An operator of survey and delivery flights works from farm tracks, quarries and boat decks, where there is no runway. It needs a hybrid VTOL fixed-wing unmanned aircraft that rises and lands upright and cruises on its wing. The operator flies the aircraft itself and pays for every repair. Damaged parts must therefore change with hand tools, and a spare wing must fit any aircraft. Two people carry it by van. It stands in the sun between flights.

Its cargo pods are already in service. They hang beneath the aircraft from four M6 screws on a 70 x 72 mm rectangle.

The maker builds about 100 aircraft a year. Like most firms in its trade, it has machining, sheet metal, joinery, composite lay-up, plastics forming, printing and electronics assembly, and suppliers for castings, forgings, mouldings, extrusions, tube and batteries.

| Need | Target or limit |
|---|---|
| Take-off mass | 50 kg at most |
| Mass without fuel and payload | 31 kg |
| Payload | 15 kg for 2 h; 5 kg for 4 h |
| Cruise | 100 to 120 km/h |
| Hover in one flight | 4 min in all |
| Span | 3.8 m nominal, for existing shelters |
| Longest piece in the van | 2.0 m |
| Flight load | 3 g |
| Touchdown | 1 m/s sink, lift still on |
| Cargo pod | 150 mm deep |
| Instruments inside the body | 3 kg |
| Air temperature | -10 to 40 °C |
| Emergency stop | one outside switch stops every propeller |
| Selling price, without payload | under €40,000 |

# The design

**Two jobs for the power**

I start with energy. At 50 kg and a lift-to-drag ratio of 10, drag is 49 N. At 33 m/s that is 1.6 kW, or about 2.5 kW at the shaft with a 65% propeller. Four hours take 10 kWh: 50 kg of battery at 0.2 kWh/kg, against 5 kg of petrol at 0.5 kg/kWh. Cruise therefore runs on petrol.

Hover is short and needs quick control of each rotor, so it is electric. Tilting rotors would save motors, but each tilt bearing and actuator is one more thing for the operator to repair. A tail-sitter would turn the cargo on end. I choose four fixed lift rotors and a separate pusher.

Each rotor lifts 50 x 9.81 / 4 = 123 N. A 762 mm propeller has a disc of 0.456 m², and its ideal power is 1.29 kW. A 600 mm one would need 27% more. With 66% for the propeller and 80% for motor and controller, hover takes 9.8 kW, or 220 A at 44.4 V. The shaft needs about 4.1 N m, which is the motor's rating. Its 6.5 N m peak gives 123 x 6.5 / 4.1 = 195 N of thrust, 1.6 times the hover load. The propellers sit directly on the motors, with no gearing.

Four 6S 14 Ah packs give 28 Ah. The pusher is a bought 100 cm³ two-stroke twin: 9 N m at 7,500 rpm is 7 kW, which leaves plenty for climb and transition. A 12 L tank covers four hours with reserve.

**Where the discs fit**

A tractor engine would take the nose, where the packs must balance the aircraft. A pusher needs the tail carried round it, and the lift rotors need booms anyway, so two booms do both jobs. They stand 724 mm from the centre. The pusher's radius is 305 and a lift rotor's 381, which leaves 38 mm between the discs as seen from above. The rear discs pass 14 mm behind the wing.

The rotors' centre lies at x 1025. With the packs in the nose at x 430, I estimate the empty centre of gravity at x 1026.

The booms are 76 x 36 mm tubes of 0.8 mm 6061 sheet, rolled and laser-welded along the middle of one side, where bending doesn't load the seam. A round tube would give the motors no flat seat. At the front bolt, 195 N x 620 mm over the drilled section of 1,850 mm³ gives 65 MPa. The tail's full lift at 36 m/s, which I take as top speed, is about 150 N a boom. Beside the rear controller's opening that gives 150 x 813 / 1,040 = 117 MPa, against a yield of at least 240. Such a thin wall would bend round a flat plate's edge, so 3 mm 5052 channels inside the boom back the motors and the boom bolts, and reach down its sides.

If one rear rotor stops, its front twin twists the wing by 195 N x 0.665 m = 130 N m. Aluminium spars of 0.6 and 0.8 mm, closed by 0.4 mm covers, make a torsion box from the root to the boom. Carbon caps stiffen the front spar where the wing's joining tube runs out. The boom rib is plywood with a 1 mm 7075 cheek on each face.

A 40 x 36 mm carbon tube joins the wings. At 3 g each wing brings 3 x 206 N x 0.75 m = 464 N m to its root, or 215 MPa in the tube. Rolled carbon tube bears about 500 in compression, which the supplier must confirm. Two 12 mm pins a side, 246 mm apart, take the twist.

**Skins the price allows**

Laid-up carbon skins would save about 4 kg by my estimate. But each needs a mould, a cure and hours of handwork, and there are fifteen skins in each aircraft. Under €40,000, with engine, motors and batteries to buy, I can't spend that. I vacuum-form ASA, which stands sunlight: 1.2 mm for the hull, 1.0 for the payload cover, 0.8 for the wings and 0.9 for the fins. The stabilizer's 0.7 mm skins bend only one way, so they are cut flat and bent hot. Forming asks for open shapes that release from the tool, and the parting lines follow from that.

Laser-cut birch plywood gives frames, ribs and floors without tooling. Fairings with compound shapes, such as the fin roots, are printed in PA12. At 100 to 400 a year a mould for each would hardly pay. The round tubes and the spars' caps are bought in carbon. Control surfaces are lengths of one thin-walled plastic profile.

ASA grows more than aluminium. I close the wings at 45 °C so that the skins stay taut in flight. At -10 °C they carry 72e-6 x 55 K x 2,100 MPa = 8 MPa, or some 25 at the corners of their openings, against about 40 at yield. The stabilizer's ribs float on its tubes, apart from the two middle ones, so that its skins can grow.

**Control, supply and petrol**

The elevator is the worst surface: 1.37 m x 50 mm at 0.8 kPa, acting 25 mm behind the hinge, needs 1.4 N m. The servo gives 1.7 N m at its peak and 0.6 continuously, so full deflection at top speed is for moments only. Ailerons and rudders need under 0.5 N m. Five equal servos mean one spare.

Each rotor has its own 100 A fuse, 200 A controller and pair of 8 mm² leads. Blind-mating plugs at wing root and boom join as the pieces go together. The electronics have their own pack, with a converter from the lift packs in reserve. One pole of the stop switch cuts the engine's supplies, the other the controllers' inputs.

The tank's bay is walled off from the batteries, sealed against petrol and aired through scoops. The tank slides out through the payload bay.

**Legs and the rear propeller**

The pusher's tip is only 105 mm above the ground, so the legs' spring matters as much as their strength. Two bent 7075 bows work out at 16 N/mm together. At 1 m/s the peak is √(16,000 N/m x 50 kg) = 895 N, or 1.8 g, and each rear foot takes 250 N. The section at the bolt holes then carries at most 250 x 309 / 308 = 251 MPa, against a yield of about 500. If the bolts hold the bows flat under the belly, the pusher dips some 84 mm and stays 21 mm clear.

**Putting it together**

The pod is built from the keel up: frames, rails, legs, engine deck, wing carry-through, then the top shell. Tank, equipment shelf and engine follow. Sleeves, pins and connectors are bonded on one master gauge, so any wing fits any pod. Tail tubes and their sockets are cross-drilled on it too, so any boom takes any tail. In the field each wing slides on the joiner and locks with two M5 screws. The tail plugs into the booms with one cross screw a side. Packs, propellers and covers go on last.

**Against the brief**

- Empty mass: missed. I estimate 35.4 kg with wiring, against 31.
- Take-off mass and payload: 50 kg leaves 14.6 kg for fuel and payload. With 2.5 kg of fuel for two hours that is 12 kg, so 15 kg is missed. Five kilograms for four hours fits at 45.4 kg; endurance is to be flown. The parachute below adds about 2 kg: that makes 37.4 kg empty, 47.4 kg for the four hours and 10 kg of payload for two. Will the buyer pay for laid-up carbon skins? Even they would leave 33.4 kg empty and 14 kg of payload, so both would still be missed until another 2.4 kg comes out of frames and equipment.
- Cruise: the power suffices on paper; to be tested.
- Hover: 28 Ah less a fifth in reserve, and a sixth for the electronics after four hours, gives 4.8 min. Met by calculation with warm packs; at -10 °C to be tested.
- Span: met, 3.80 m. Longest piece: met, the pod at 1.72 m. Carrying: met, since even whole and with its parachute the empty aircraft is under 19 kg for each of two people.
- Flight load: the joiner holds on paper; wing, booms and hull are to be load-tested at 3 g.
- Touchdown: to be drop-tested. The bows hold by calculation, but the rear one's backing ends only 14 mm outboard of its bolts. Each of these may pull with 250 x 309 / 14 = 5,500 N, or some 23 MPa on the plywood under its blind nut, which can crush there. Metal plates on both faces of that plywood must spread the load; their size is to be worked out. The pusher's 21 mm need a level landing, lift held on and bows that stay flat under the belly. If lift is cut at contact the load reaches about 3 g, and a blade that stands downward can strike. The pusher would then dip about 84 x 3 / 1.8 = 140 mm, so the bows must be taller; their new spring decides how much. Bows and plates must also bear that load, at which a bolt may pull with 5,500 x 3 / 1.8 = 9,200 N.
- Cargo pod: not yet met. The mount fits, and the belly keeps about 209 mm at touchdown. The link antenna stands 96 mm ahead of the front bow. Between that bow and the mount it could stand in the pod's way. The pods' length is still to be checked against the rear bow, 176 mm behind the mount's centre, and the tank bay's front scoop, 150 mm ahead of it. A pod that reaches the bow needs spacers at the mount, as the bow and its bolt heads stand about 10 mm below the belly. A pod over the scoop would shut off the bay's air; the scoop must then move up the hull's side.
- Instruments: they fit on the floor under the equipment shelf, near x 690, where about 3.5 kg keeps the balance with the packs in their normal place. The parachute can undo that: above the packs, its 2 kg would move the centre of gravity 2 x (1026 - 430) / 37.4 = 32 mm forward, which uses up the 30 mm allowed. Its place and the packs' must be settled together before this is met.
- Temperature: the wing skins hold on paper; the whole aircraft is to be tested, also after hours in the sun, where the skins may pass 45 °C and slacken. If they don't draw taut again, they need closer stringers.
- Stop switch: met by the circuit. It is reached from ahead, between the front discs. The pitot fitting fills the nose's tip, so the switch sits on a flat of the nose cap just above it, √(365² + 724²) - 381 = 430 mm from either disc as seen from above. On the hull's side a hand would come within about 260 mm of the blades.
- Repairs: partly met. Wings, booms, tail, legs, engine and electronics come off with hand tools, but skins and frames are bonded. A spare wing fits any pod, and its boom takes the old tail. Drilled through each other at first rigging, a tail tube and its socket would fit only as a pair, so the master gauge places both holes. May a torn skin cost the buyer a whole wing, fin or pod?
- Price: not costed. Parts, bought units and hours must be added up against the €40,000. Formed skins, plywood frames and stock carbon tube serve it.

Other weak spots: the boom's wide flats may begin to buckle near 80 MPa under the tail's full lift. What the tube's corners then carry, and fatigue at the controllers' openings, must be worked out; if either falls short, the wall must be thicker. And with four rotors, the loss of one ends controlled hover. The aircraft then falls, so it needs a ballistic parachute, and cleared ground below its opening height.

The model that follows doesn't yet have the parachute, the taller bows or the metal plates at the rear one's bolts, nor the scoop on the hull's side and the spacers that a long pod would need. Its release waits for these, for the sums and tests named above and for the buyer's answers.

design.py (build123d, millimetres) builds the pieces and their assembly, and ends with product, the parts list, where each made piece names the folder of its shop programs. Part 1 of 5:

FILE: design.py
"""4+1 hybrid VTOL fixed-wing UAV. x aft, y to starboard, z up; hand is -1 for the left copy and 1 for the right."""
import math
from bisect import bisect
from collections import namedtuple
from functools import cache

from build123d import *


HANDS = (-1, 1)
BOND = 0.15  # epoxy bond line
SEAM = 0.08  # each skin stops this far short of its parting
GAP = 0.7  # at both ends of the payload cover; half of it along the chine
PLY_THIN, PLY, PLY_MID, PLY_THICK = 3, 4, 6, 9  # birch plywood

# Hull and centre shell are sealed against petrol with two-pack polyurethane: inside, outside and on every cut edge.
POD_WALL, COVER_WALL = 1.2, 1
WING_Z = 450  # chord plane, and the pod's parting behind the cover
CHINE_ANGLE = 9
NOSE_X, COVER_X, SEAM_X, POD_END = -20, 160, 820, 1455
MOULD_END = POD_END + 40  # the forming tools run on past the trim line
COVER_BOW = 32  # the cover's front edge runs this far forward at the crown
COVER_RAIL_X, COVER_LIP, LIP_PLAY = (186, 806), 8, 0.4  # a rail along each edge lies on the sill, and its lip drops inside it
RAIL_HOLES_X = (*range(210, 400, 20), *range(510, 770, 20))  # they lighten it
HOOPS_X, HOOP_DEPTH = (480, 800), 14  # they stiffen the cover behind the latches and at its rear edge
HOOP_BOND = (0.25, BOND)  # the bond line in each hoop's middle: thicker at the front one
MAGNET_X, MAGNET = 784, (10, 3)  # a pair at each rear corner holds the rail down on the sill
BELLY_Z = 268
CROWN_LEAN = 0.25
POD = [  # x, half width at WING_Z, lean of the side, bilge radius, belly, crown, fullness of the crown
    (-20, 43, 14, 5, 309, 326, 2.2),
    (-10, 65, 14, 14, 302, 356, 2.2),
    (20, 94, 14, 30, 288, 406, 2.3),
    (80, 127, 14, 42, 275, 468, 2.4),
    (160, 157, 14, 45, 269, 520, 2.4),
    (260, 178, 14, 45, BELLY_Z, 553, 2.4),
    (380, 188, 15, 45, BELLY_Z, 568, 2.4),
    (520, 192, 17, 45, BELLY_Z, 565, 2.4),
    (670, 189, 20, 45, BELLY_Z, 548, 2.4),
    (820, 182, 21, 45, BELLY_Z, 526, 2.3),
    (1000, 175, 21, 45, BELLY_Z, 522, 2.0),
    (1200, 165, 20, 45, BELLY_Z, 518, 2.0),
    (1290, 144, 16, 52, BELLY_Z, 515, 2.1),
    (1380, 114, 9, 68, 288, 511, 2.2),
    (1455, 99, 4, 85, 312, 507, 2.3),
    (1500, 92, 3, 85, 324, 504, 2.3),
]
ROOT_Y = 240
STUB = [  # y, leading edge, trailing edge, height of the upper side as a share of the root's, depth of the fairing beneath
    (0, 836, 1330, 1.48, 50), (90, 836, 1328, 1.40, 46), (140, 840, 1318, 1.28, 28), (175, 853, 1303, 1.17, 8),
    (205, 873, 1294, 1.06, 1), (ROOT_Y, 882, 1290, 1.0, 0), (270, 884, 1290, 0.99, 0),
]
STUB_EDGE, STUB_BEVEL = 2.5, 7  # the stub's trailing edge is round above and bevelled below
HATCH = (1075, 1355, 75)  # from x, to x, half width
HATCH_SCREWS_X = (HATCH[0] + 12, HATCH[1] - 12)
HATCH_SINK, HATCH_LEDGE = POD_WALL + BOND, (22, 8)  # the recess that it lies in: depth, and ledge at ends and sides
FILLER_X, FILLER_D = 940, 36
GNSS_X, GNSS_D, GNSS_H = 1020, 62, 14
ANTENNA_AT = (592.5, -48)  # ahead of the front bow, out of the cargo pod's way, and between two pairs of strap slots
LATCH_X, LATCH_ANGLE, LATCH_SIZE, LATCH_DROP = 458, 7.5, (15, 42, 2), 13  # the plate's middle lies LATCH_DROP below its screw
LEVER, LATCH_SCREW = (7, 30, 2), 12  # the latch's flat lever: width, reach, thickness; the length of its screw
KEEPER_W, KEEPER_WAY = 26, 28  # the rail is notched this far ahead of the keeper, so that the cover can tilt out
RING_LENGTH = 34
STAY_AT, STAY_T, STAY_BEND_R = (1425, 397), 1.5, 2  # the strap from the pod's side to each cylinder: x and z of its front screw
STAY_NOSE, STAY_TAIL = (1414, 395, 19), (1518, 401, 13)  # x, z and radius of its round ends
STAY_Y, STAY_HOLE = 93, 5.5  # its rear end lies on the cylinder's lug; the starboard strap is its twin
WELL_NUT_D, WELL_NUT_FLANGE, STAY_PAD = 10, 2, 30  # a rubber well nut keeps the engine's shake out of the hull
PITOT_Z, STATIC_AT, DRAINS_X = 321.5, (611, 366), (450, 660, 1180)
SCOOPS, SCOOP_D = ((300, -1), (620, 1), (880, -1), (1345, 1)), 20  # x, and the way it opens: in and out for each bay
SEAM_STRIPS_X, SEAM_LAP = ((16, 120), (1345, 1436)), 9  # behind the seams of nose cap and centre shell

# Pod frames and equipment
BULKHEAD_X = (172, 469, SEAM_X - 4, 1204)
BULKHEAD_T = (PLY, PLY_MID, PLY_THICK, PLY)
WALL_X, WALL_LAP = BULKHEAD_X[2] - PLY_THIN, 11  # the vapour wall, screwed over the opening that the tank comes out by
WALL_SCREWS = [(hand * y, z) for y, z in ((110, 449), (142, 380)) for hand in HANDS]
FRAME_RIM = 22
FIREWALL_X = POD_END - PLY_THICK
RAIL_X, RAIL_Y, RAIL_W, RAIL_H = (BULKHEAD_X[0], BULKHEAD_X[3] + BULKHEAD_T[3]), 67, 18, 12
LEG_PLATE_Z = BELLY_Z + POD_WALL + BOND
RAIL_Z = LEG_PLATE_Z + PLY_THICK
FLOOR_Z = RAIL_Z + RAIL_H
TRAY_X, FLOOR_X, FLOOR_W = (178, 468), (476, WALL_X), 196
FLOOR_SLOTS_X = tuple(range(505, 790, 35))
SILL_X, SILL_W = (180, 812), 22
SHELF_X, SHELF_Z, SHELF_W = 650, 410, 310
LEDGE_X, LEDGE_Y, LEDGE_SCREWS = (652, 804), 144, [(x, 150) for x in (665, 790)]
BRACKET, BRACKET_Y = (60, 32), 130
LOW_LANE, MID_LANE, HIGH_LANE = 468, 484, 490  # of the leads over the tank
WALL_PORT_D = 16
LIFT_PAIRS_Y = (13, 35)  # each rotor's plus and minus lie side by side
WALL_PORTS = [*((hand * y, LOW_LANE) for y in LIFT_PAIRS_Y for hand in HANDS), *((y, MID_LANE) for y in (-82, -60, 60))]
DECK_Z = 422
VENT_AT = (1298, 17)
FIREWALL_PORTS = [(0, 348, 10), (-30, 342, 18)]  # y, z, diameter: petrol hose; engine loom, whose plugs pass before its split grommet
FUEL_UNITS = [(1256, 42, 30, 64), (1322, 42, 18, 26), (1316, -14, 24, 26)]  # pump, filter, regulator: x, y, diameter, length
HOSE_D, FITTING_D = 4, 8  # push-in fittings
ECU_AT, ECU = (1268, -78), (90, 60, 24)
IGNITION, IGNITION_SCREWS, IGNITION_PORT = (48, 70, 26), 84, (0, 396)  # it stands behind the firewall, outside the fuel bay
CARRY_Y = 146
CARRY_TOP = [(BULKHEAD_X[2] + BULKHEAD_T[2], 470), (900, 482), (1000, 490), (1060, 490), (1130, 481), (1204, 468)]
CARRY_Z = 418
PACK = (186, 76, 58)  # 6S 14 Ah
PACK_X = 430  # it sets the centre of gravity; the packs lie across the bay bulkhead, and their last strap takes the floor's first slots
PACK_STRAPS_X = ((PACK_X - 18, PACK_X + 18), (2 * PACK_X - FLOOR_SLOTS_X[0], FLOOR_SLOTS_X[0]))  # round the lower pair, round all four
SMALL_PACK, SMALL_PACK_X = (26, 135, 72), 218  # 6S 5 Ah, six 21700 cells
TANK_X, TANK_TOP, TANK_HALF = (830, 1200), 433, (103, 149)
TANK_BOSS, TANK_WAY = 3, (106, 155, 442)  # height of its fittings; half widths and top of the opening that it slides through
TANK_STRAPS_X = (885, 1135)
STRAP_W, STRAP_T = 25, 1
BUS_X, BUS_SIZE, BUS_BASE, BUS_GUARD = (798, 775, 752), (14, 210, 3), 2, 2  # pack plus, armed plus, minus
FUSE_X, FUSE_Y, MINUS_Y, ARMING_Y, STANDBY_Y = 686, 95, 66, (40, 62), (-10, 0)
BUS_FEEDS = ((-FUSE_Y, STANDBY_Y[0], ARMING_Y[0], FUSE_Y), (ARMING_Y[1],), (-MINUS_Y, STANDBY_Y[1], MINUS_Y))  # wires from below
PAIR_PITCH, BUS_SCREWS_Y = 6, (-78, 78)
FUSE_BLOCK, FUSE_BLOCK_X, FUSE_STUDS_Y = (40, 78, 18), 786, (-20, 20)
HANGING = {  # under the shelf: x, y and size
    "fuse": (FUSE_X, FUSE_Y, (70, 24, 30)), "converter": (695, -3, (70, 50, 20)), "regulator": (695, 50, (60, 40, 16))}
AVIONICS_AT, AVIONICS_SIZE, DAMPER_H = (695, 48), (80, 186, 2), 12
DAMPERS = [(AVIONICS_AT[0] + i * 32, AVIONICS_AT[1] + j * 85) for i in HANDS for j in HANDS]
BOARD_AT, BOARD_SIZE, BOARD_R, SPACER_H = (696, -96), (80, 90, 1.6), 3, 8
AVIONICS = {"autopilot": (0, (70, 44, 22)), "radio": (60, (66, 48, 20)), "receiver": (110, (46, 26, 14))}  # y and size
SENSOR_Y, SENSOR = 47, (14, 12, 9)
BOARD_PLUGS = {"pack": (-20, 39), "standby": (-6, 39), "servos": (8, 39), "autopilot": (33.5, 22), "switch": (33.5, 3),
               "engine": (33, -18)}
BOARD_HOLES = [(i * 35, j * 40) for i in HANDS for j in HANDS]
SWITCH_X, SWITCH_FLAT = 0, 1.2  # the stop lies on a flat of the nose cap, sunk this deep; it is reached from ahead, clear of the rotors
ARMING_AT = (770, 352)  # x and z on the right side

# Legs
LEG_X = (735, 1255)
BOW_Z = BELLY_Z - BOND
BOW_T, BOW_W, BOW_TOE_W = 6, 46, 32
BOW_ROOT_W, BOW_ROOT = 58, (70, 120)  # wider under the belly, and where that runs out
BOW_THIN = (5.7, 5, 3.5)  # each leg is milled thinner on its inner face: amid the knee, below it, and at the ankle
BOW_FLAT, BOW_R, BOW_ANGLE, TOE_R, TOE = 128, 90, 61, 36, 25
LEG_BOLT_Y, BLIND_NUT_HOLE = 36, 7.6
LEG_PLATES = (((680, BULKHEAD_X[2]), 164), ((BULKHEAD_X[3] + BULKHEAD_T[3], 1290), 100))  # x and width
LEG_FRAME_X = 1267
CARGO_PLATE, CARGO_X = ((1002, 1098), 140), (1015, 1085)  # four M6 at the centre of gravity
FOOT = (40, 30, 12)
FOOT_SCREWS, FOOT_INSET = (-8, 8), 10

# Flying surfaces, each in its own frame: trailing edge on x = 0, span along y, servo on the -z side
# The wing is closed at 45 C, so that its skins are taut at every temperature of use.
EDGE = 0.8  # half thickness of a trailing edge
Panel = namedtuple("Panel", "root tip root_chord tip_chord thick camber flap tabs horn servo_x throw skin")
WING = Panel(ROOT_Y, 1790, 408, 300, 0.145, 0.025, (1386, 1786), (1412, 1585, 1758), 1443, -172, 20, 0.8)
STAB = Panel(-702, 702, 260, 260, 0.125, 0, (-684, 684), (-640, -380, -110, 110, 380, 640), 0, -132, 25, 0.7)
FIN = Panel(0, 325, 240, 162, 0.14, 0, (97, 303), (140, 275), 112, -122, 25, 0.9)
WING_TE, STAB_TE, STAB_Z = 1290, 2460, 412
FIN_TE, FIN_Z, FIN_SWEEP, FIN_LEAN = 2434, 440, 10, 8  # each fin leans inward about its tail tube
PLUG = 12  # how far a tip or root fairing reaches into its skins
PRINT_WALL = 1.2
TIP_WALL, ROOT_WALL, PRINT_GAP = 1, 1.5, 1  # least walls of wing tips and fin roots, and the narrowest room that powder leaves
TIP = [  # y, z, roll, leading edge, trailing edge, thickness
    (1790, 0, 0, -300, 0, 43.5), (1818, 0, 3, -298, 0, 40), (1842, 2, 12, -292, 0, 33), (1861, 8, 28, -276, 1, 25),
    (1875, 18, 44, -242, 2, 16), (1886, 30, 53, -186, 4, 10), (1894, 41, 57, -112, 6, 6), (1899, 49, 58, -30, 8, 3),
]
TIP_HOLLOW_Y = 1884  # the tip is solid beyond this
FIN_CAP = [(325, -162, 1), (330, -160, 0.92), (334, -155, 0.68), (337, -146, 0.25)]  # y, leading edge, share of the thickness
FIN_ROOT = [  # z at the trailing edge, its x, tilt, chord, thickness
    (342, 2262, 0, 54, 6), (356, 2310, 0, 118, 14), (373, 2368, 0, 188, 24), (391, 2430, 0, 268, 34),
    (407, 2463, 1, 312, 42), (423, 2443, 5, 272, 38),
]
TAIL_SOCKET = [(2085, 18), (2115, 18.5), (2150, 21), (2190, 22.5), (2240, 15)]  # x, radius
STAB_BOLTS_X, STAB_BOSS = (2260, 2375), (23, 18)
STAB_TUBE, STAB_INSERT = (16, 14), 20
STAB_GAP = 2  # only the two middle ribs are bonded to the tubes: the skins grow with heat into this gap at each end
STAB_RIBS_Y = sorted(hand * y - PLY_THIN / 2 for y in (68, 175, 280, 390, 495, 600, STAB.tip - STAB_GAP - PLY_THIN / 2)
                     for hand in HANDS)
STAB_PAD_NOSE = 3  # the stabilizer's seat on the fin root is a rim with this much of nose, and a boss for each tube
STAB_SLEEVE = (8, 5.3)  # takes a bolt's preload through the nylon
FIN_TUBE_X, FIN_TUBE, FIN_TUBE_Y = -78, (12, 10), (-22, 323)
FIN_RIB_Y = 200

# Wing structure
SPAR_AT, SPAR_T, SPAR_R, SPAR_FLANGE = (0.15, 0.60), (0.6, 0.8), 2.4, 14
SPAR_CAP, SPAR_CAP_Y = (10, 2, 800), 520  # carbon strips in the front spar, past the joiner's end
ROOT_RIB_T, BOOM_CORE_T, CHEEK_T, RIB_NECK = 9, 15, 1, 27
BOOM_RIB_T = BOOM_CORE_T + 2 * CHEEK_T
BOX_Y, BOX_T, BOX_R, BOX_LIP, BOX_CREASES = (ROOT_Y + ROOT_RIB_T, 697), 0.4, 1.2, 10, (0.30, 0.45)  # covers close the spars to a torsion box
BOX_RIBS_Y, RIBS_Y = (BOX_Y[0], 465, 680), (935, 1135, 1340, 1560)
STRINGER, STRINGER_LENGTH, STRINGERS_AT = (3, 8), {1: 1040, -1: 615}, (0.26, 0.375, 0.49)  # under the upper and the lower skin
NOSE_STRIP = (6, 1)  # laps the seam of a leading edge: depth, wall
COMPASS, COMPASS_Y = (22, 30, 8), 1740  # 1 m from the nearest lift lead
JOINER_X, JOINER_Z, JOINER, JOINER_LENGTH = 1030, 458, (40, 36), 1500
SLEEVE, SLEEVE_END = (42, 40.2), 760
PIN_X, PIN_Z, PIN_D, PIN_NOSE, LOCK_Y = (930, 1176), 456, 12, 9, 210
SOCKET = (20, 34, 22)
PLUG_X, PLUG_SIZE, PLUG_DEPTH = 1089, (64, 22), 14
CONTACTS = (12, 24)  # 6 mm power contacts, to each side of a connector's middle
BOOM_CONNECTOR, BOOM_HOOD = (72, 15, 4), 44  # length, width, corner radius; the shorter hood leaves the leads room in the slot
CONNECTOR_OFF = (BOOM_RIB_T + BOOM_CONNECTOR[1]) / 2  # it stands on the inner side of the boom rib
SERVO_LANE = (1130, 460)  # x and z of the outer wing's lead in the boom rib

# Control surfaces and their servos
HINGE_X, FLAP_R, FLAP_WALL, HINGE_D = -50, 7.5, 0.9, 3
COVE_X, HINGE_SPAR_X, HINGE_SPAR_T = -55, -60, 3
TAB_T, TAB_H, TAB_SLOT, HORN_SLOT = 3, 8, 5, 25
HINGE_PLUG = 8  # the rod runs dry, between two soft plugs that pull out and take up its difference in heat growth
SLOT_W = (3.4, 5.4)  # the tab beside the horn locates a surface; the others let it grow with heat
ARM, ARM_T, BALL_OFF = 24, 3, 4
SERVO, SERVO_HOLES, SERVO_OFF = (40, 38, 20), (48, 10), 10  # standard 40 x 20 servo; the output lies 10 off the middle
SERVO_TOP, SERVO_LUG = -5.5, -15.5  # from the horn's plane
COVER_SIZE, COVER_Y, COVER_R = (72, 70, 2.5), -21, 5.5
COVER_SCREWS = [(-SERVO_OFF + i * 31.5, COVER_Y + j * 30.5) for i in HANDS for j in HANDS]
FRAME_LEDGE, FRAME_BOSS = 3, (7, 7.2)  # behind the cover: its frame's depth; diameter and depth of each screw's boss
SERVO_DEPTH = COVER_SIZE[2] + SERVO[2] / 2

# Booms
BOOM_Y, BOOM_Z, BOOM = 724, 410, (76, 36, 12, 0.8)
# Its seam is laser-welded along the middle of one side, where bending doesn't load it, and dressed flush
BOOM_TOP, BOOM_BOTTOM = BOOM_Z + BOOM[1] / 2, BOOM_Z - BOOM[1] / 2
BOOM_NOSE_X, BOOM_X, COLLAR_X = 255, (310, 1750), (1890, 1925)
NOSE_PLUG, CONE_PLUG, CONE_WALL = 20, 38, 3
BOOM_BOLTS_X, BUSH_D = (985, 1245), 10
BOOM_WASHER = (12, 6.4, 1.6)  # ISO 7089 M6 under each hard point: it leads the bolt's preload past the nut plate's hole
HARD_POINT_Z = BOOM_TOP + BOOM_WASHER[2]
ROTOR_X = (365, 1685)
ESC_X, ESC, ESC_SCREWS, ESC_ROOM = (540, 1510), (98, 42, 28), (130, 34), 9  # the opening passes its leads too
GROMMET_HOLE, GROMMET_Y, ACCESS_D, EDGE_BREAK = 20, -15.5, 9, 0.3
PHASE_D, PHASE_PITCH, PHASE_SIDE, PHASE_UNDER = 4.4, 4.5, 43, 42  # the motor's leads pass this far to port of its axis, and below its foot
GUARD_W, GUARD_WALL, GUARD_END = 22, 1.4, 8  # the black guard over them
MOTOR_PLATE_T, NUT_PLATE_T, CLINCH_HOLE = 3, 3, 8.75
BOOM_PLATE = (50, 22, 6)  # both plates are channels, which lead their loads into the boom's sides: length, depth, corner radius
PLATE_BOND = 0.2  # the bond line at each flange
PLATE_W, PLATE_R = BOOM[0] - 2 * (BOOM[3] + PLATE_BOND), BOOM[2] - BOOM[3] - PLATE_BOND  # over the flanges; outside of each bend
TAIL_TUBE, TAIL_TUBE_X = (30, 28), (1825, 2215)
SLEEVE_X, CROSS_X, COLLAR_D = 1795, 1908, 40
FRONT_SADDLE = [(838, 14, 2), (865, 38, 8), (900, 50, 19), (940, 52, 21), (1030, 52, 21), (1136, 52, 21)]  # x, width, height
REAR_SADDLE = [(1200, 52, 21), (1245, 52, 21), (1288, 48, 20), (1320, 34, 8), (1345, 14, 2)]
SADDLE_POCKETS = [((872, 918), 30, 7), ((928, 972), 30, 30), ((1000, 1132), 48, 30)]  # front: x, width, depth from below
SADDLE_WALL, SADDLE_HOLLOWS = 1.5, [(1203, 1237), (1253, 1332)]  # the rear one is a shell, solid round its bolt

# Lift motors and propellers
MOTOR_D, MOTOR_PCD, PROP_PCD, PILOT_D = 108, 50, 23, 10
HUB_TOP, PROP_HUB = 72, 14
LIFT_PITCH = 234
LIFT_BLADE = [  # radius, chord, thickness
    (12, 29, 9), (40, 36, 8.5), (75, 60, 7), (115, 70, 6), (170, 65, 5), (240, 53, 4), (305, 41, 3), (350, 31, 2.4),
    (372, 21, 2), (381, 9, 1.4),
]
ROTORS = [  # name, x, hand, sense (1: anticlockwise from above), angle as it stands
    ("front left rotor", ROTOR_X[0], -1, -1, -63), ("front right rotor", ROTOR_X[0], 1, 1, -1),
    ("rear left rotor", ROTOR_X[1], -1, 1, -38), ("rear right rotor", ROTOR_X[1], 1, -1, 75),
]

# Engine
ENGINE_X, ENGINE_Z, ENGINE_BOLTS = 1505, 410, 80
ISOLATOR_T, BACKPLATE_T = 22, 6
CYLINDER_X = (54, 70)  # left, right; from the backplate
CRANKCASE = [(BACKPLATE_T, 30), (30, 36), (64, 38), (100, 34), (124, 24), (147, 19)]  # x, radius
JACKET = [(24, 28), (48, 32), (72, 33), (90, 28), (101, 20), (105, 12)]  # each cylinder's smooth outside: y, radius
FIN_GAPS_Y, FIN_GAP, BARREL_D = range(44, 86, 7), 4.5, 48  # its fins lie under that skin, open below and aft
FLANGE_X, FLANGE_T, PUSHER_HUB, PUSHER_PCD = 160, 12.5, 26, 29
THROTTLE_AT = (68, -62)
MUFFLER_Y, MUFFLER_Z, MUFFLER_H, STUB_X, STUB_TOP = 70, 42, 24, 25, 173
MUFFLER_W, MUFFLER_SEAT, EXHAUST_PORT = 44, 19, (22, 14)  # the screws' heads are sunk to MUFFLER_SEAT
PLUG_CAP_Y, PLUG_CAP_TURN = 107, 50  # each cap's elbow points forward and this far down
PLUG_ELBOW = (13, 26, 24)  # how far out on the cap it starts, its length, and its angle toward the crankcase
PUSHER_PITCH, PUSHER_ANGLE = 406, 144
PUSHER_BLADE = [(16, 36, 22), (45, 38, 17), (90, 48, 12), (150, 55, 9), (210, 51, 7), (260, 41, 5), (290, 29, 3.5), (305, 12, 2)]

CHINE = Plane((SEAM_X, 0, WING_Z), (math.cos(math.radians(CHINE_ANGLE)), 0, math.sin(math.radians(CHINE_ANGLE))),
              (-math.sin(math.radians(CHINE_ANGLE)), 0, math.cos(math.radians(CHINE_ANGLE))))
X, Y, Z = Vector(1, 0, 0), Vector(0, 1, 0), Vector(0, 0, 1)
CUT, KEEP = Mode.SUBTRACT, Mode.INTERSECT


# ---------------------------------------------------------------- features

def tan(degrees):
    return math.tan(math.radians(degrees))


def steps(a, b, count):
    return [a + (b - a) * k / count for k in range(count + 1)]


def circle_of(diameter, count, start=45):
    return [(diameter / 2 * math.cos(a), diameter / 2 * math.sin(a)) for a in (math.radians(start + 360 * k / count) for k in range(count))]


def corners(length, width):
    return [(i * length / 2, j * width / 2) for i in HANDS for j in HANDS]


def on(point, way=Z):
    """The place of a fastener at point, with its head toward way."""
    return Location(Plane(tuple(point), z_dir=tuple(way)))


def barrel(d, start, end, mode=Mode.ADD):
    run = Vector(end) - Vector(start)
    add(Solid.make_cylinder(d / 2, run.length, Plane(Vector(start), z_dir=run)), mode=mode)


def bore(d, start, end):
    barrel(d, start, end, CUT)


def brick(xs, ys, zs, radius=0, about=Axis.Z):
    low, high = [min(v) for v in (xs, ys, zs)], [max(v) for v in (xs, ys, zs)]
    solid = Solid.make_box(*(b - a for a, b in zip(low, high)), Plane(tuple(low)))
    return solid.fillet(radius, solid.edges().filter_by(about)) if radius else solid


def block(xs, ys, zs, radius=0, about=Axis.Z, mode=Mode.ADD):
    add(brick(xs, ys, zs, radius, about), mode=mode)


def rout(x, y, length, width, radius, zs):
    """An opening along z: round if it is as long as wide."""
    if length == width:
        bore(length, (x, y, zs[0]), (x, y, zs[1]))
    else:
        block((x - length / 2, x + length / 2), (y - width / 2, y + width / 2), zs, radius, mode=CUT)


def both(size):
    return -size / 2, size / 2


def pierce(d, *places):
    with Locations(*places):
        Circle(d / 2, mode=CUT)


def window(xs, ys, radius=0):
    with Locations((sum(xs) / 2, sum(ys) / 2)):
        size = abs(xs[1] - xs[0]), abs(ys[1] - ys[0])
        RectangleRounded(*size, radius, mode=CUT) if radius else Rectangle(*size, mode=CUT)


def half_section(*points):
    """The face of a turned piece through points (radius, z), to be revolved about z."""
    return Face(Wire.make_polygon([(r, 0, z) for r, z in points]))


def closed(*edges):
    return Wire([*edges, Edge.make_line(edges[-1] @ 1, edges[0] @ 0)])


def spline(points):
    return Edge.make_spline(points, parameters=[float(k) for k in range(len(points))])


def handed(hand):
    if hand < 0:
        mirror(about=Plane.XZ, mode=Mode.REPLACE)


# ---------------------------------------------------------------- outer forms

def table(rows, x):
    """The row at x, on curves that pass through the given rows and never overshoot them."""
    k = min(max(bisect([r[0] for r in rows], x) - 1, 0), len(rows) - 2)
    rate = lambda i, c: (rows[i + 1][c] - rows[i][c]) / (rows[i + 1][0] - rows[i][0])

    def slope(i, c):
        p, q = rate(max(i - 1, 0), c), rate(min(i, len(rows) - 2), c)
        return 2 * p * q / (p + q) if p * q > 0 else 0
    h = rows[k + 1][0] - rows[k][0]
    t = (x - rows[k][0]) / h
    return [(1 + 2 * t) * (1 - t) ** 2 * rows[k][c] + t * t * (3 - 2 * t) * rows[k + 1][c]
            + h * t * (1 - t) * ((1 - t) * slope(k, c) - t * slope(k + 1, c)) for c in range(1, len(rows[0]))]


def sunk(surface, s, t, depth, axis):
    """The point that lies depth beneath surface(s, t), in the section at s."""
    inward = axis.cross(surface(s, t + 1e-4) - surface(s, t - 1e-4)).normalized()
    growth = (surface(s + 0.5, t) - surface(s - 0.5, t)).dot(inward)
    return surface(s, t) + inward * depth * math.hypot(1, growth)


def chine_z(x):
    return WING_Z + (x - SEAM_X) * tan(CHINE_ANGLE)


def side_y(x, z):
    half, lean = table(POD, x)[:2]
    return half - (WING_Z - z) * tan(lean)


def side_at(x, z, hand=1):
    """A point on the hull's side, and the way out there."""
    out = Vector(side_y(x - 0.5, z) - side_y(x + 0.5, z), hand, -tan(table(POD, x)[1]))
    return Vector(x, hand * side_y(x, z), z), out.normalized()


def inner_y(x, z, depth):
    return side_y(x, z) - depth / side_at(x, z)[1].Y


def crown_point(x, angle, forward):
    """The pod's upper skin: angle runs from the right chine (0) over the top to the left (pi)."""
    mid = chine_z(x) if forward else WING_Z
    top, power = table(POD, x)[4:]
    c, s = math.cos(angle), math.sin(angle)
    reach = (abs(c) ** power + abs(s) ** power) ** (-1 / power)
    return Vector(x, (side_y(x, mid) - CROWN_LEAN * (top - mid) * reach * s) * reach * c, mid + (top - mid) * reach * s)


def crown_at(x, angle, forward=False):
    """A point on the upper skin, and the way out there."""
    p = lambda dx, da: crown_point(x + dx, math.radians(angle + da), forward)
    return p(0, 0), (p(0, 0.1) - p(0, -0.1)).cross(p(0.5, 0) - p(-0.5, 0)).normalized()


def crown_points(x, depth, forward):
    under = min(5 / (table(POD, x)[4] - (chine_z(x) if forward else WING_Z)), 0.3)
    return [sunk(lambda s, t: crown_point(s, t, forward), x, a, depth, X) for a in steps(-under, math.pi + under, 20)]


def hull_section(x, depth, top):
    """The hull across x up to top: leaning sides, round bilges and a flat belly."""
    _, lean, radius, belly = table(POD, x)[:4]
    belly += depth * math.hypot(1, table(POD, x + 0.5)[3] - table(POD, x - 0.5)[3])
    radius, turn = radius - depth, math.radians(90 - lean)
    flat = inner_y(x, belly, depth) - radius * math.tan(turn / 2)
    bilge = lambda hand, f: (x, hand * (flat + radius * math.sin(turn * f)), belly + radius * (1 - math.cos(turn * f)))
    rim = lambda hand: (x, hand * (bilge(1, 1)[1] + (top - bilge(1, 1)[2]) * tan(lean)), top)
    return closed(Edge.make_line(rim(1), bilge(1, 1)), Edge.make_three_point_arc(*(bilge(1, f) for f in (1, 0.5, 0))),
                  Edge.make_line(bilge(1, 0), bilge(-1, 0)), Edge.make_three_point_arc(*(bilge(-1, f) for f in (0, 0.5, 1))),
                  Edge.make_line(bilge(-1, 1), rim(-1)))


def stations(a, b, pitch):
    """Sections from a to b, closer toward the nose."""
    root = lambda x: math.sqrt(x - NOSE_X + 8)
    count = max(round(2 * root(b) * (root(b) - root(a)) / pitch), 6)
    return [r * r + NOSE_X - 8 for r in steps(root(a), root(b), count)]


@cache
def crown_body(a, b, depth, forward, pitch=40):
    return Solid.make_loft([closed(spline(crown_points(x, depth, forward))) for x in stations(a, b, pitch)])


@cache
def hull_body(depth):
    return Solid.make_loft([hull_section(x, depth, WING_Z + 6) for x in stations(NOSE_X + depth, MOULD_END, 30)])


def thickness(t):
    """Half the NACA four-digit thickness, for a thickness of 1, at t * t of the chord."""
    u = t * t
    return 5 * (0.2969 * t - 0.126 * u - 0.3516 * u ** 2 + 0.2843 * u ** 3 - 0.1036 * u ** 4)


def chord(panel, y):
    return panel.root_chord + (panel.tip_chord - panel.root_chord) * (y - panel.root) / (panel.tip - panel.root)


def foil_point(panel, side, y, t):
    c, u = chord(panel, y), t * t
    return Vector(c * (u - 1), y, c * (4 * panel.camber * u * (1 - u) + side * panel.thick * thickness(t)) + side * EDGE * u)


def flank(panel, side, y, depth, t):
    return sunk(lambda s, u: foil_point(panel, side, s, u), y, t, depth, Y * side)


def flank_at(panel, side, y, depth, x):
    """Where a flank, depth beneath the skin, passes x: its parameter."""
    t = math.sqrt(1 + x / chord(panel, y))
    for _ in range(4):
        t += (x - flank(panel, side, y, depth, t).X) / (2 * t * chord(panel, y))
    return t


def flank_z(panel, side, y, depth, x):
    return flank(panel, side, y, depth, flank_at(panel, side, y, depth, x)).Z


def skirted(points, side, *more):
    """Half a section, closed by a drafted skirt beyond its parting."""
    first, last = points[0], (more[-1] @ 1 if more else points[-1])
    feet = [Vector(p.X + way * 0.4, p.Y, -side * 7) for p, way in ((first, -1), (last, 1))]
    return closed(Edge.make_line(feet[0], first), spline(points), *more, Edge.make_line(last, feet[1]))


@cache
def half_panel(panel, side, depth, a, b):
    """The upper (1) or lower half of a flying surface from a to b, depth beneath its skin."""
    ends = [skirted([flank(panel, side, y, depth, t) for t in steps(0, 1.01, 18)], side) for y in (a, b)]
    return Solid.extrude(Face(ends[0]), Y * (b - a)) if panel.root_chord == panel.tip_chord else Solid.make_loft(ends, ruled=True)


def rib_outline(panel, y, depth, front=None, back=-12):
    """A rib's face at y, in the panel's frame: from the nose, or from front, to back."""
    start = lambda side: 0 if front is None else flank_at(panel, side, y, depth, front)
    lower, upper = ([flank(panel, side, y, depth, t) for t in steps(start(side), flank_at(panel, side, y, depth, back), 16)]
                    for side in HANDS)
    if front is None:
        return closed(spline(lower[:0:-1] + upper))
    return closed(spline(lower[::-1]), Edge.make_line(lower[0], upper[0]), spline(upper))


def rib_face(panel, y, front=None, back=-12):
    """The same laid flat, as it is cut."""
    return Plane.XZ.offset(-y).to_local_coords(Face(rib_outline(panel, y, panel.skin + BOND, front, back)))


def stub_point(side, y, t):
    front, back, rise, fairing = table(STUB, abs(y))
    u = t * t
    z = WING.root_chord * (4 * WING.camber * u * (1 - u) + side * WING.thick * thickness(t))
    if side > 0:
        return Vector(front + (back - STUB_EDGE - front) * u, y, z * rise + STUB_EDGE * u ** 4)
    return Vector(front + (back - STUB_BEVEL - front) * u, y,
                  z - STUB_EDGE * u ** 4 - fairing * math.sin(math.pi * t) * (0.9 + 1.4 * u * u))


@cache
def stub_body(side, depth):
    """The upper or lower half of the wing's centre section, which flares into the pod."""
    wires = []
    for y in steps(-STUB[-1][0], STUB[-1][0], 36):
        points = [sunk(lambda s, u: stub_point(side, s, u), y, t, depth, Y * side) for t in steps(0, 1, 18)]
        heel = Vector(table(STUB, abs(y))[1] - depth, y, 0)
        bulge = (points[-1] + heel) / 2 + (X + Z) * 0.18 * (STUB_EDGE - depth)
        bevel = Edge.make_line(points[-1], points[-1] + (X * STUB_BEVEL + Z * STUB_EDGE) * 2.2)
        wires.append(skirted(points, side, Edge.make_three_point_arc(points[-1], bulge, heel) if side > 0 else bevel))
    return Pos(0, 0, WING_Z) * Solid.make_loft(wires)


def stub_z(x, y):
    front, back = table(STUB, abs(y))[:2]
    return WING_Z + stub_point(1, y, math.sqrt((x - front) / (back - STUB_EDGE - front))).Z


def foil_wire(front, back, thick, camber=0, edge=EDGE, end=1):
    """A whole section in the x-z plane, cut off at end * end of its chord."""
    c = back - front
    point = lambda t: Vector(front + c * t * t, 0,
                             4 * camber * t * t * (1 - t * t) + math.copysign(thick * thickness(abs(t)) + edge * t * t, t))
    return closed(spline([point(t) for t in steps(-end, end, 28)]))


def foil_room(front, back, thick, wall, camber=0, nose=1.6):
    """The hollow in such a section, behind an even wall that is nose times as thick in front. It ends where it grows too narrow."""
    thick, edge, end = thick - 1.7 * wall, EDGE - wall, 1
    while thick * thickness(end) + edge * end * end < PRINT_GAP / 2:
        end -= 0.0002
    return foil_wire(front + nose * wall, back, thick, camber, edge, end)


def fin_lean(hand=1):
    return Pos(0, 0, BOOM_Z) * Rot(-hand * FIN_LEAN, 0, 0) * Pos(0, 0, -BOOM_Z)


def panel_frame(panel, hand=1):
    if panel is WING:
        return Pos(WING_TE, 0, WING_Z)
    if panel is STAB:
        return Pos(STAB_TE, 0, STAB_Z)
    return Pos(0, -hand * BOOM_Y, 0) * fin_lean(hand) * Pos(FIN_TE, 0, FIN_Z) * Rot(0, FIN_SWEEP, 0) * Rot(90 * hand, 0, 0)


def blade(rows, pitch, sense):
    """One propeller blade along x, which turns about z in that sense and blows toward -z."""
    wires = []
    for f in steps(0, 1, 12):
        radius = rows[0][0] + (rows[-1][0] - rows[0][0]) * (0.35 * f + 0.65 * (1 - math.cos(math.pi * f)) / 2)
        width, thick = table(rows, radius)
        angle = min(math.degrees(math.atan2(pitch, 2 * math.pi * radius)), radius * pitch / 700)
        point = lambda u, z: Vector(radius, sense * width * (0.45 - u), thick * z).rotate(Axis.X, sense * angle)
        wires.append(Wire([Edge.make_bezier(point(0, 0), point(0.08, back), point(0.5, back * 0.8), point(1, 0)) for back in (0.9, -0.55)]))
    return Solid.make_loft(wires)


# ---------------------------------------------------------------- pod skins

def cover_edges(back=0.0):
    """The cover's front and rear edges in the chine's plane; back moves both outward."""
    front = (COVER_X - SEAM_X) / math.cos(math.radians(CHINE_ANGLE)) - back
    half = side_y(COVER_X, chine_z(COVER_X))
    sag = lambda y: front - COVER_BOW * (1 - (y / half) ** 2)
    seam = [CHINE.to_local_coords(crown_point(SEAM_X, a, False)) for a in steps(0, math.pi, 16)]
    seam = [Vector(p.X - GAP + back, p.Y) for p in seam]
    ears = [Vector(seam[0].X - 8, hand * (seam[0].Y + 14)) for hand in (1, -1)]
    return (Edge.make_three_point_arc(*((sag(y), y) for y in (-half - 14, 0, half + 14))), Edge.make_spline([ears[0], *seam, ears[1]]))


def cover_plan(back=0.0):
    front, rear = cover_edges(back)
    wide = lambda edge, end: Vector((edge @ end).X, math.copysign(260, (edge @ end).Y))
    right, left = (Wire.make_polygon([a @ 1, wide(a, 1), wide(b, 0), b @ 0], close=False) for a, b in ((front, rear), (rear, front)))
    return Face(Wire([front, *right.edges(), rear, *left.edges()]))


def latch_at(hand):
    """The place of a latch's screw on the cover: z outward, y up its side."""
    point, out = crown_at(LATCH_X, 90 - hand * (90 - LATCH_ANGLE), True)
    return Location(Plane(point, Z.cross(out), out)) * Pos(0, LATCH_DROP, 0)


def belly_at(x, y=0):
    """A point on the belly, and the way out there."""
    z = lambda dx: table(POD, x + dx)[3]
    return Vector(x, y, z(0)), Vector(z(0.5) - z(-0.5), 0, -1).normalized()


def hull_ports():
    """Drilled holes in the hull: point, way out, diameter."""
    belly = lambda x, y, d: (Vector(x, y, table(POD, x)[3]), -Z, d)
    return [*(belly(x, hand * LEG_BOLT_Y, 6.6) for x in LEG_X + CARGO_X for hand in HANDS), *(belly(x, 0, 4) for x in DRAINS_X),
            belly(*ANTENNA_AT, 12.5), belly(*VENT_AT, 8), *((*belly_at(x), SCOOP_D) for x, _ in SCOOPS),
            (*side_at(*ARMING_AT), 24.5),
            *((*side_at(*at, hand), d) for at, d in ((STATIC_AT, 4.2), (STAY_AT, WELL_NUT_D)) for hand in HANDS)]


def hull_mould(depth):
    return hull_body(depth).fuse(stub_body(-1, depth))


@cache
def make_hull():
    with BuildPart() as hull:
        add(hull_mould(0))
        block((NOSE_X - 1, POD_END), both(2 * (ROOT_Y - 2 * SEAM)), (0, WING_Z - SEAM), mode=KEEP)
        split(bisect_by=CHINE, keep=Keep.BOTTOM)
        add(hull_mould(POD_WALL), mode=CUT)
        for point, out, d in hull_ports():
            bore(d, point + out * 6, point - out * 8)
    return hull.part


def hatch_mould(depth):
    return crown_body(SEAM_X - 24, MOULD_END, depth, False)


def hatch_plan(ends, sides, radius):
    """The hatch's outline, grown by so much at its ends and sides."""
    return brick((HATCH[0] - ends, HATCH[1] + ends), both(2 * (HATCH[2] + sides)), (WING_Z + 20, 600), radius)


def hatch_recess(depth):
    """The joggle that the hatch lies in, depth beneath the skin."""
    room = 0.4 + depth / 3

    def section(x, sink):
        point = lambda angle: sunk(lambda s, t: crown_point(s, t, False), x, angle, depth + sink, X)
        edge = 0.7
        for _ in range(8):
            edge += (point(edge).Y - HATCH[2] - room) / 110
        floor = [point(angle) for angle in steps(edge, math.pi - edge, 8)]
        left, right = (end + Vector(0, hand * 8, 5) for hand, end in zip(HANDS, (floor[-1], floor[0])))
        return closed(spline(floor), *Wire.make_polygon([floor[-1], left, left + Z * 40, right + Z * 40, right], close=False).edges())
    xs = steps(HATCH[0] - room, HATCH[1] + room, 10)
    return Solid.make_loft([section(xs[0] - 3, -1), *(section(x, HATCH_SINK) for x in xs), section(xs[-1] + 3, -1)], ruled=True)


def centre_mould(depth):
    return hatch_mould(depth).fuse(stub_body(1, depth)).cut(hatch_recess(depth))


def hatch_screws_at():
    return [crown_at(x, 90) for x in HATCH_SCREWS_X]


def centre_holes():
    return [(FILLER_X, 0, FILLER_D + 1), (GNSS_X, 0, 9), *((x, hand * LOCK_Y, BUSH_D + 0.2) for x in PIN_X for hand in HANDS)]


@cache
def make_centre_shell():
    with BuildPart() as shell:
        add(centre_mould(0))
        add(centre_mould(POD_WALL), mode=CUT)
        block((SEAM_X, POD_END), both(2 * (ROOT_Y - 2 * SEAM)), (WING_Z + SEAM, 600), mode=KEEP)
        add(hatch_plan(-HATCH_LEDGE[0], -HATCH_LEDGE[1], 12), mode=CUT)
        for point, out in hatch_screws_at():
            bore(3.4, point, point - out * 6)
        for x, y, d in centre_holes():
            bore(d, (x, y, WING_Z + 10), (x, y, 600))
    return shell.part


@cache
def make_rear_hatch():
    with BuildPart() as hatch:
        add(hatch_mould(0))
        add(hatch_mould(POD_WALL), mode=CUT)
        add(hatch_plan(0, 0, 0), mode=KEEP)
        for point, out in hatch_screws_at():
            bore(3.4, point + out * 3, point - out * 5)
    return hatch.part


def cover_mould(depth):
    return CHINE.to_local_coords(crown_body(60, SEAM_X + 40, depth, True))


@cache
def make_payload_cover():
    with BuildPart() as cover:
        add(cover_mould(0))
        add(cover_mould(COVER_WALL), mode=CUT)
        extrude(Pos(0, 0, GAP / 2) * cover_plan(), 300, dir=Z, mode=KEEP)
        for hand in HANDS:
            place = CHINE.location.inverse() * latch_at(hand)
            add(place * Pos(0, 0, -5) * Solid.make_cylinder(2.25, 10), mode=CUT)
    return cover.part


@cache
def make_seam_strip(k, hand):
    """Laps the hull and the nose cap (0) or the centre shell from inside."""
    def section(x):
        z = WING_Z if k else chine_z(x)
        angle = 0.01
        while crown_point(x, angle, not k).Z < z + SEAM_LAP + 1:
            angle += 0.002
        side = lambda depth: [Vector(x, inner_y(x, z - SEAM_LAP, depth), z - SEAM_LAP), Vector(x, inner_y(x, z, depth + 0.15), z),
                              sunk(lambda s, t: crown_point(s, t, not k), x, angle, depth, X)]
        return Wire.make_polygon(side(FIT) + side(FIT + PRINT_WALL)[::-1])
    with BuildPart() as strip:
        add(Solid.make_loft([section(x) for x in steps(*SEAM_STRIPS_X[k], 8)], ruled=True))
        handed(hand)
    return strip.part


@cache
def make_air_scoop():
    """z = 0 lies on the belly; its mouth looks along x."""
    with BuildPart() as scoop:
        block(both(40), both(32), (0, PRINT_WALL), 4)
        with BuildSketch(Plane.XZ):
            Polygon((-19, 0), (16, 0), (16, 11), (0, 10), align=None)
        extrude(amount=13, both=True)
        with BuildSketch(Plane.XZ):
            Polygon((-14, PRINT_WALL), (17, PRINT_WALL), (17, 9.8), (0.3, 8.8), align=None)
        extrude(amount=13 - PRINT_WALL, both=True, mode=CUT)
        bore(SCOOP_D, (0, 0, 0), (0, 0, PRINT_WALL))
    return scoop.part


def switch_at():
    """The place of the stop switch, on the flat that is formed into the nose cap."""
    return on(*crown_at(SWITCH_X, 90, True)) * Pos(0, 0, -SWITCH_FLAT)


def nose_mould(depth):
    above_flat = CHINE.location.inverse() * switch_at() * Pos(0, 0, -depth) * brick(both(80), both(80), (0, 20))
    return CHINE.to_local_coords(crown_body(NOSE_X + depth, COVER_X + 30 + depth, depth, True, 22)).cut(above_flat)


def pitot_port():
    """The hole for the pitot fitting, in the chine's plane: from outside to inside."""
    return [CHINE.to_local_coords(Vector(NOSE_X + dx, 0, PITOT_Z)) for dx in (-1, 3)]

@cache
def make_nose_cap():
    with BuildPart() as cap:
        add(nose_mould(0))
        add(nose_mould(POD_WALL), mode=CUT)
        split(bisect_by=Plane.XY.offset(SEAM))
        extrude(Pos(0, 0, -20) * cover_plan(GAP), 300, dir=Z, mode=CUT)
        bore(4.2, *pitot_port())
        place = CHINE.location.inverse() * switch_at()
        bore(12.5, *((place * Pos(0, 0, z)).position for z in (3, -6)))
    return cap.part


@cache
def make_cover_tongue():
    edge = (cover_edges()[0] @ 0.5).X
    with BuildPart() as tongue:
        add(cover_mould(COVER_WALL + BOND))
        block((edge + 4, edge + 34), both(50), (40, 300), mode=KEEP)
        add(cover_mould(POD_WALL + 0.4).intersect(brick((edge - 10, edge + 10), both(40), (40, 300))))
        add(cover_mould(4.4), mode=CUT)
    return tongue.part


@cache
def make_cowl_ring():
    with BuildPart() as ring:
        for depth, mode in ((1, Mode.ADD), (3.5, CUT)):
            add(Solid.make_loft([pod_outline(POD_END, depth), Pos(0, 0, RING_LENGTH) * pod_outline(POD_END, depth + 3)], ruled=True),
                mode=mode)
    return ring.part


def pod_outline(x, depth, top=None):
    """The pod's section at x, depth inside its skin and laid flat (y, z); cut off level at top, if that is given."""
    flat = Plane.YZ.offset(x)
    lower = hull_section(x, depth, top or WING_Z)
    if top:
        return flat.to_local_coords(lower)
    sides = lower.edges().sort_by(Axis.Z)[:-1]
    right = max((v for e in sides for v in (e @ 0, e @ 1)), key=lambda p: p.Y + p.Z)
    arch = [sunk(lambda s, t: crown_point(s, t, False), x, a, depth, X) for a in steps(0, math.pi, 24)[1:-1]]
    return flat.to_local_coords(Wire([*sides, spline([right, *arch, Vector(x, -right.Y, right.Z)])]))


# ---------------------------------------------------------------- flying surfaces

def servo_seat(panel):
    """The servo's axis, in the plane of its horn: x along the cover, z into the surface."""
    x, y = panel.servo_x - SERVO_OFF, panel.horn + COVER_Y
    z = lambda dx: flank_z(panel, -1, y, 0, x + dx)
    return Pos(x, panel.horn, z(0)) * Rot(0, -math.degrees(math.atan2(z(30) - z(-30), 60)), 0) * Pos(SERVO_OFF, 0, SERVO_DEPTH)


def hinge_seat(panel):
    """The hinge line at y = 0, with x toward the trailing edge."""
    z = round(4 * panel.camber * -HINGE_X * (1 + HINGE_X / chord(panel, panel.horn)), 1)
    return Pos(HINGE_X, 0, z) * Rot(0, math.degrees(math.atan2(z, -HINGE_X)), 0)


def connector_slot(play):
    length, width, radius = BOOM_CONNECTOR
    return length + 2 * play, width + 2 * play, radius + play


def skin_openings(panel, side):
    """What the router takes out of a skin: x and y of the middle, length, width, corner radius."""
    a, b = panel.flap[0] - 2, panel.flap[1] + (20 if panel is WING else 2)
    found = [((COVE_X + 9) / 2, (a + b) / 2, 9 - COVE_X, b - a, 2.1)]
    if side < 0:
        middle = (servo_seat(panel) * Pos(-SERVO_OFF, COVER_Y, -SERVO_DEPTH)).position
        found.append((middle.X, middle.Y, COVER_SIZE[0] + 1, COVER_SIZE[1] + 1, COVER_R + 0.6))
    if panel is WING:
        found += [(x - WING_TE, BOOM_Y, BUSH_D + 0.4, BUSH_D + 0.4, BUSH_D / 2 + 0.2) for x in BOOM_BOLTS_X]
        found += [(PLUG_X - WING_TE, BOOM_Y - CONNECTOR_OFF, *connector_slot(1))] * (side < 0)
    return found


def skin_mould(panel, side, depth):
    return half_panel(panel, side, depth, panel.root - 24, panel.tip + 24)


@cache
def make_skin(panel, side, hand=1):
    with BuildPart() as skin:
        add(skin_mould(panel, side, 0))
        add(skin_mould(panel, side, panel.skin), mode=CUT)
        gap = STAB_GAP if panel is STAB else 2 * SEAM
        block((-500, 0), (panel.root + gap, panel.tip - gap), (side * SEAM, side * 60), mode=KEEP)
        for opening in skin_openings(panel, side):
            rout(*opening, both(120))
        handed(hand)
    return skin.part


def panel_plug(panel, a, b, depth, back):
    return Solid.make_loft([rib_outline(panel, y, depth, back=back) for y in (a, b)], ruled=True)


@cache
def make_wing_tip(hand):
    def section(y, z, roll, front, back, thick, wall=0):
        camber = WING.camber / WING.thick * thick
        foil = foil_room(front, back, thick, wall, camber, 1.6 + roll / 5) if wall else foil_wire(front, back, thick, camber)
        return Pos(0, y, z) * Rot(roll, 0, 0) * foil
    rows = [table([(k, *row) for k, row in enumerate(TIP)], k) for k in steps(0, len(TIP) - 1, 3 * (len(TIP) - 1))]
    hollow = [(TIP[0][0] + 2, *TIP[0][1:]), *(row for row in rows[1:] if row[0] <= TIP_HOLLOW_Y)]
    with BuildPart() as tip:
        add(Solid.make_loft([section(*row) for row in rows]))
        add(panel_plug(WING, WING.tip - PLUG, WING.tip + 1, WING.skin + BOND, HINGE_SPAR_X - 6))
        add(Solid.make_loft([section(*row, TIP_WALL) for row in hollow]), mode=CUT)
        add(panel_plug(WING, WING.tip - PLUG - 1, WING.tip + 4, WING.skin + BOND + PRINT_WALL + 0.3, HINGE_SPAR_X - 8), mode=CUT)
        handed(hand)
    return tip.part


@cache
def make_fin_cap():
    with BuildPart() as cap:
        add(Solid.make_loft([Pos(0, y, 0) * foil_wire(front, 0, FIN.thick * FIN.tip_chord * share, edge=EDGE * (0.5 + share / 2))
                             for y, front, share in FIN_CAP]))
        add(panel_plug(FIN, FIN.tip - PLUG, FIN.tip + 1, FIN.skin + BOND, -20))
        add(panel_plug(FIN, FIN.tip - PLUG - 1, FIN.tip + 4, 3, FIN_TUBE_X - 9), mode=CUT)
        bore(FIN_TUBE[0] + 0.2, (FIN_TUBE_X, FIN.tip - PLUG - 1, 0), (FIN_TUBE_X, FIN.tip, 0))
    return cap.part


@cache
def make_left_fin_root():
    """Tail socket, ventral blade and stabilizer seat in one. The stabilizer lies toward +y."""
    frame = Pos(0, BOOM_Y, 0) * panel_frame(FIN)
    seat = BOOM_Y - STAB.tip

    def section(z, x, tilt, length, thick, wall=0):
        foil = foil_room(-length, 0, thick, wall, nose=2) if wall else foil_wire(-length, 0, thick)
        return fin_lean() * Pos(x, 0, z) * Rot(0, tilt, 0) * Rot(90, 0, 0) * foil
    given = [*FIN_ROOT, (FIN_Z, FIN_TE, FIN_SWEEP, FIN.root_chord, FIN.thick * FIN.root_chord)]
    rows = [(z, *table(given, z)) for z in steps(FIN_ROOT[0][0], FIN_Z, 14)]
    with BuildPart() as room:
        add(Solid.make_loft([section(*row, ROOT_WALL) for row in rows[1:-1] + [(FIN_Z - 2, *table(given, FIN_Z - 2))]], ruled=True))
        add(frame * panel_plug(FIN, -6, PLUG + 1, FIN.skin + BOND + PRINT_WALL + 0.4, -30))
        barrel(TAIL_TUBE[0] + 3.6, (TAIL_SOCKET[0][0], 0, BOOM_Z), (TAIL_TUBE_X[1] + 2, 0, BOOM_Z), CUT)
        add(frame * brick((FIN_TUBE_X - 8, FIN_TUBE_X + 8), (FIN_TUBE_Y[0] - 2, PLUG + 2), both(60)), mode=CUT)
        for x in STAB_BOLTS_X:
            bore(STAB_SLEEVE[0] + 4, (x, -30, STAB_Z), (x, 30, STAB_Z))
    with BuildPart() as pad:
        foil = -STAB.root_chord, 0, STAB.thick * STAB.root_chord
        extrude(Face(Pos(STAB_TE, 0.5, STAB_Z) * foil_wire(*foil)), seat - 0.5, dir=Y)
        extrude(Face(Pos(STAB_TE, 0.5 + ROOT_WALL, STAB_Z) * foil_room(*foil, ROOT_WALL, nose=STAB_PAD_NOSE / ROOT_WALL)), seat, dir=Y, mode=CUT)
        for x in STAB_BOLTS_X:
            barrel(STAB_TUBE[0] + 2, (x, 1, STAB_Z), (x, seat, STAB_Z))
    with BuildPart() as root:
        add(Solid.make_loft([section(*row) for row in rows]))
        add(frame * panel_plug(FIN, -1, PLUG, FIN.skin + BOND, -28))
        with BuildSketch(Plane.XY.offset(BOOM_Z)):
            with BuildLine():
                Spline(*TAIL_SOCKET)
                Polyline(TAIL_SOCKET[-1], (TAIL_SOCKET[-1][0], 0), (TAIL_SOCKET[0][0], 0), TAIL_SOCKET[0])
            make_face()
        revolve(axis=Axis((0, 0, BOOM_Z), X))
        add(pad.part)
        for x, boss in zip(STAB_BOLTS_X, STAB_BOSS):
            barrel(16, (x, -boss, STAB_Z), (x, 0, STAB_Z))
        add(room.part, mode=CUT)
        bore(TAIL_TUBE[0] + 0.2, (TAIL_SOCKET[0][0] - 1, 0, BOOM_Z), (TAIL_TUBE_X[1], 0, BOOM_Z))
        bore(22, (TAIL_TUBE_X[1] - 1, 0, BOOM_Z), (TAIL_TUBE_X[1] + 8, 0, BOOM_Z))
        add(frame * Solid.make_cylinder(FIN_TUBE[0] / 2 + 0.1, 60, Plane((FIN_TUBE_X, FIN_TUBE_Y[0], 0), z_dir=Y)), mode=CUT)
        for x in STAB_BOLTS_X:
            bore(STAB_SLEEVE[0] + 0.2, (x, -30, STAB_Z), (x, 30, STAB_Z))
        bore(14, (sum(STAB_BOLTS_X) / 2, 0, STAB_Z), (sum(STAB_BOLTS_X) / 2, 30, STAB_Z))
    return root.part


@cache
def make_right_fin_root():
    with BuildPart() as root:
        add(make_left_fin_root())
        handed(-1)
    return root.part


@cache
def make_flap(panel):
    """Aileron, elevator or rudder, about its middle: a length of one thin-walled profile."""
    middle, length = sum(panel.flap) / 2, panel.flap[1] - panel.flap[0]
    with BuildPart() as flap:
        extrude(Plane.XZ * flap_profile(), length / 2, both=True)
        for y, width, depth in flap_slots(panel):
            block((-FLAP_R - 1, depth), (y - middle - width / 2, y - middle + width / 2), both(20), mode=CUT)
    return flap.part


def flap_slots(panel):
    fixed = min(panel.tabs, key=lambda y: abs(y - panel.horn))
    return [*((y, SLOT_W[y != fixed], TAB_SLOT) for y in panel.tabs), (panel.horn, ARM_T + 0.2, HORN_SLOT)]


def wedge(radius, end, edge):
    """A control surface's section: a round nose about the hinge line, and straight flanks to the trailing edge."""
    a = math.atan2(edge, end) + math.acos(radius / math.hypot(end, edge))
    x, z = radius * math.cos(a), radius * math.sin(a)
    return Face(closed(Edge.make_line((end, edge), (x, z)), Edge.make_three_point_arc((x, z), (-radius, 0), (x, -z)),
                       Edge.make_line((x, -z), (end, -edge))))


def flap_profile():
    with BuildSketch() as cells:
        add(wedge(FLAP_R - FLAP_WALL, -HINGE_X - 4, 0.45))
        with Locations((0, 0), (20, 0)):
            Rectangle(FLAP_WALL, 20, mode=CUT)
        Circle(HINGE_D / 2 + 1.1, mode=CUT)
    with BuildSketch() as profile:
        add(wedge(FLAP_R, -HINGE_X, EDGE))
        add(cells.sketch, mode=CUT)
        Circle(HINGE_D / 2 + 0.1, mode=CUT)
    return profile.sketch


# ---------------------------------------------------------------- booms and legs

def boom_section(x, width, height, radius, depth=0.0, z=0):
    with BuildSketch(Plane.YZ.offset(x)) as section:
        with Locations((0, z)):
            RectangleRounded(width - 2 * depth, height - 2 * depth, radius - depth)
    return section.sketch.face()


def boom_openings():
    """Side (1: top), x and y of the middle, length, width, corner radius. With two slots for the socket, one boom serves either wing."""
    hole = lambda side, x, y, d: (side, x, y, d, d, d / 2)
    return [*(hole(side, x + dx, dy, d) for x in ROTOR_X for dx, dy in circle_of(MOTOR_PCD, 4) for side, d in ((1, 4.5), (-1, ACCESS_D))),
            *(hole(side, x, 0, d) for x in BOOM_BOLTS_X for side, d in ((1, 6.6), (-1, ACCESS_D))),
            *((1, PLUG_X, hand * CONNECTOR_OFF, *connector_slot(0.15)) for hand in HANDS),
            *(hole(-1, x, GROMMET_Y, GROMMET_HOLE) for x in ROTOR_X),
            *((-1, x, 0, ESC[0] + 2 * ESC_ROOM, ESC[1] + 1, 4.1) for x in ESC_X),
            *(hole(-1, x + dx, dy, 3.4) for x in ESC_X for dx, dy in corners(*ESC_SCREWS))]


@cache
def make_boom():
    with BuildPart() as boom:
        extrude(boom_section(BOOM_X[0], *BOOM[:3]), BOOM_X[1] - BOOM_X[0], dir=X)
        extrude(boom_section(BOOM_X[0], *BOOM), BOOM_X[1] - BOOM_X[0], dir=X, mode=CUT)
        for side, *opening in boom_openings():
            rout(*opening, (0, side * BOOM[1]))
        underside = boom.faces().filter_by(Plane.XY).sort_by(Axis.Z)[0]
        chamfer([e for e in underside.edges().filter_by(GeomType.CIRCLE) if abs(e.radius - ACCESS_D / 2) < 0.01], EDGE_BREAK)
    return boom.part


@cache
def make_lead_guard():
    """Holds a motor's three leads against the boom, from its port side to the grommet; z = 0 is the boom's top."""
    width, height, radius, _ = BOOM

    def outline(room, end):
        """Round the leads' bend with that much room, and up to the boom's underside at end."""
        side, low = -PHASE_SIDE - room, -PHASE_UNDER - room
        with BuildSketch(Plane.YZ, mode=Mode.PRIVATE) as shape:
            Polygon((side, 0), (side, low), (GROMMET_Y, low), (end, -height), (end, 0), align=None)
            fillet(shape.vertices().group_by(Axis.X)[0].sort_by(Axis.Y)[0], BEND * PHASE_D + room)
            fillet(shape.vertices().filter_by(lambda v: abs(v.X - GROMMET_Y) < 0.01), 20)
        return shape.sketch
    room = PHASE_D / 2 + 0.4
    with BuildPart() as guard:
        extrude(outline(room + GUARD_WALL, GUARD_END + 5), GUARD_W / 2, both=True)
        block(both(GUARD_W), (GUARD_END, width), (-2 * height, 0), mode=CUT)
        block(both(GUARD_W), (-width, width), (-radius, 0), mode=CUT)
        chamfer([e for e in guard.edges() if abs(abs(e.center().X) - GUARD_W / 2) < 0.01 and -radius - 1 > e.center().Z
                 and e.center().Y < GROMMET_Y + 4], GUARD_WALL)
        extrude(outline(room, GUARD_END - 5), PHASE_PITCH + room, both=True, mode=CUT)
        extrude(boom_section(0, *BOOM[:3], -BOND, -height / 2), GUARD_W, both=True, mode=CUT)
        rout(0, GROMMET_Y, 2 * GUARD_W, GROMMET_HOLE + 4.6, 1, (-height - 1.7, -height + 1))  # clears the grommet's flange
    return guard.part


@cache
def make_boom_nose():
    width, height, radius, wall = BOOM
    centre = BOOM_NOSE_X + width / 2
    with BuildPart() as nose:
        for depth, end, mode in ((0, BOOM_X[0], Mode.ADD), (wall + BOND, BOOM_X[0] + NOSE_PLUG, Mode.ADD),
                                 (wall + BOND + PRINT_WALL, BOOM_X[0] + NOSE_PLUG + 1, CUT), (PRINT_WALL, BOOM_X[0] - 2, CUT)):
            section = boom_section(centre, width, height, radius, depth)
            extrude(section, end - centre, dir=X, mode=mode)
            revolve(section.split(Plane.XZ, Keep.BOTTOM), Axis((centre, 0, 0), Z), 180, mode=mode)
    return nose.part
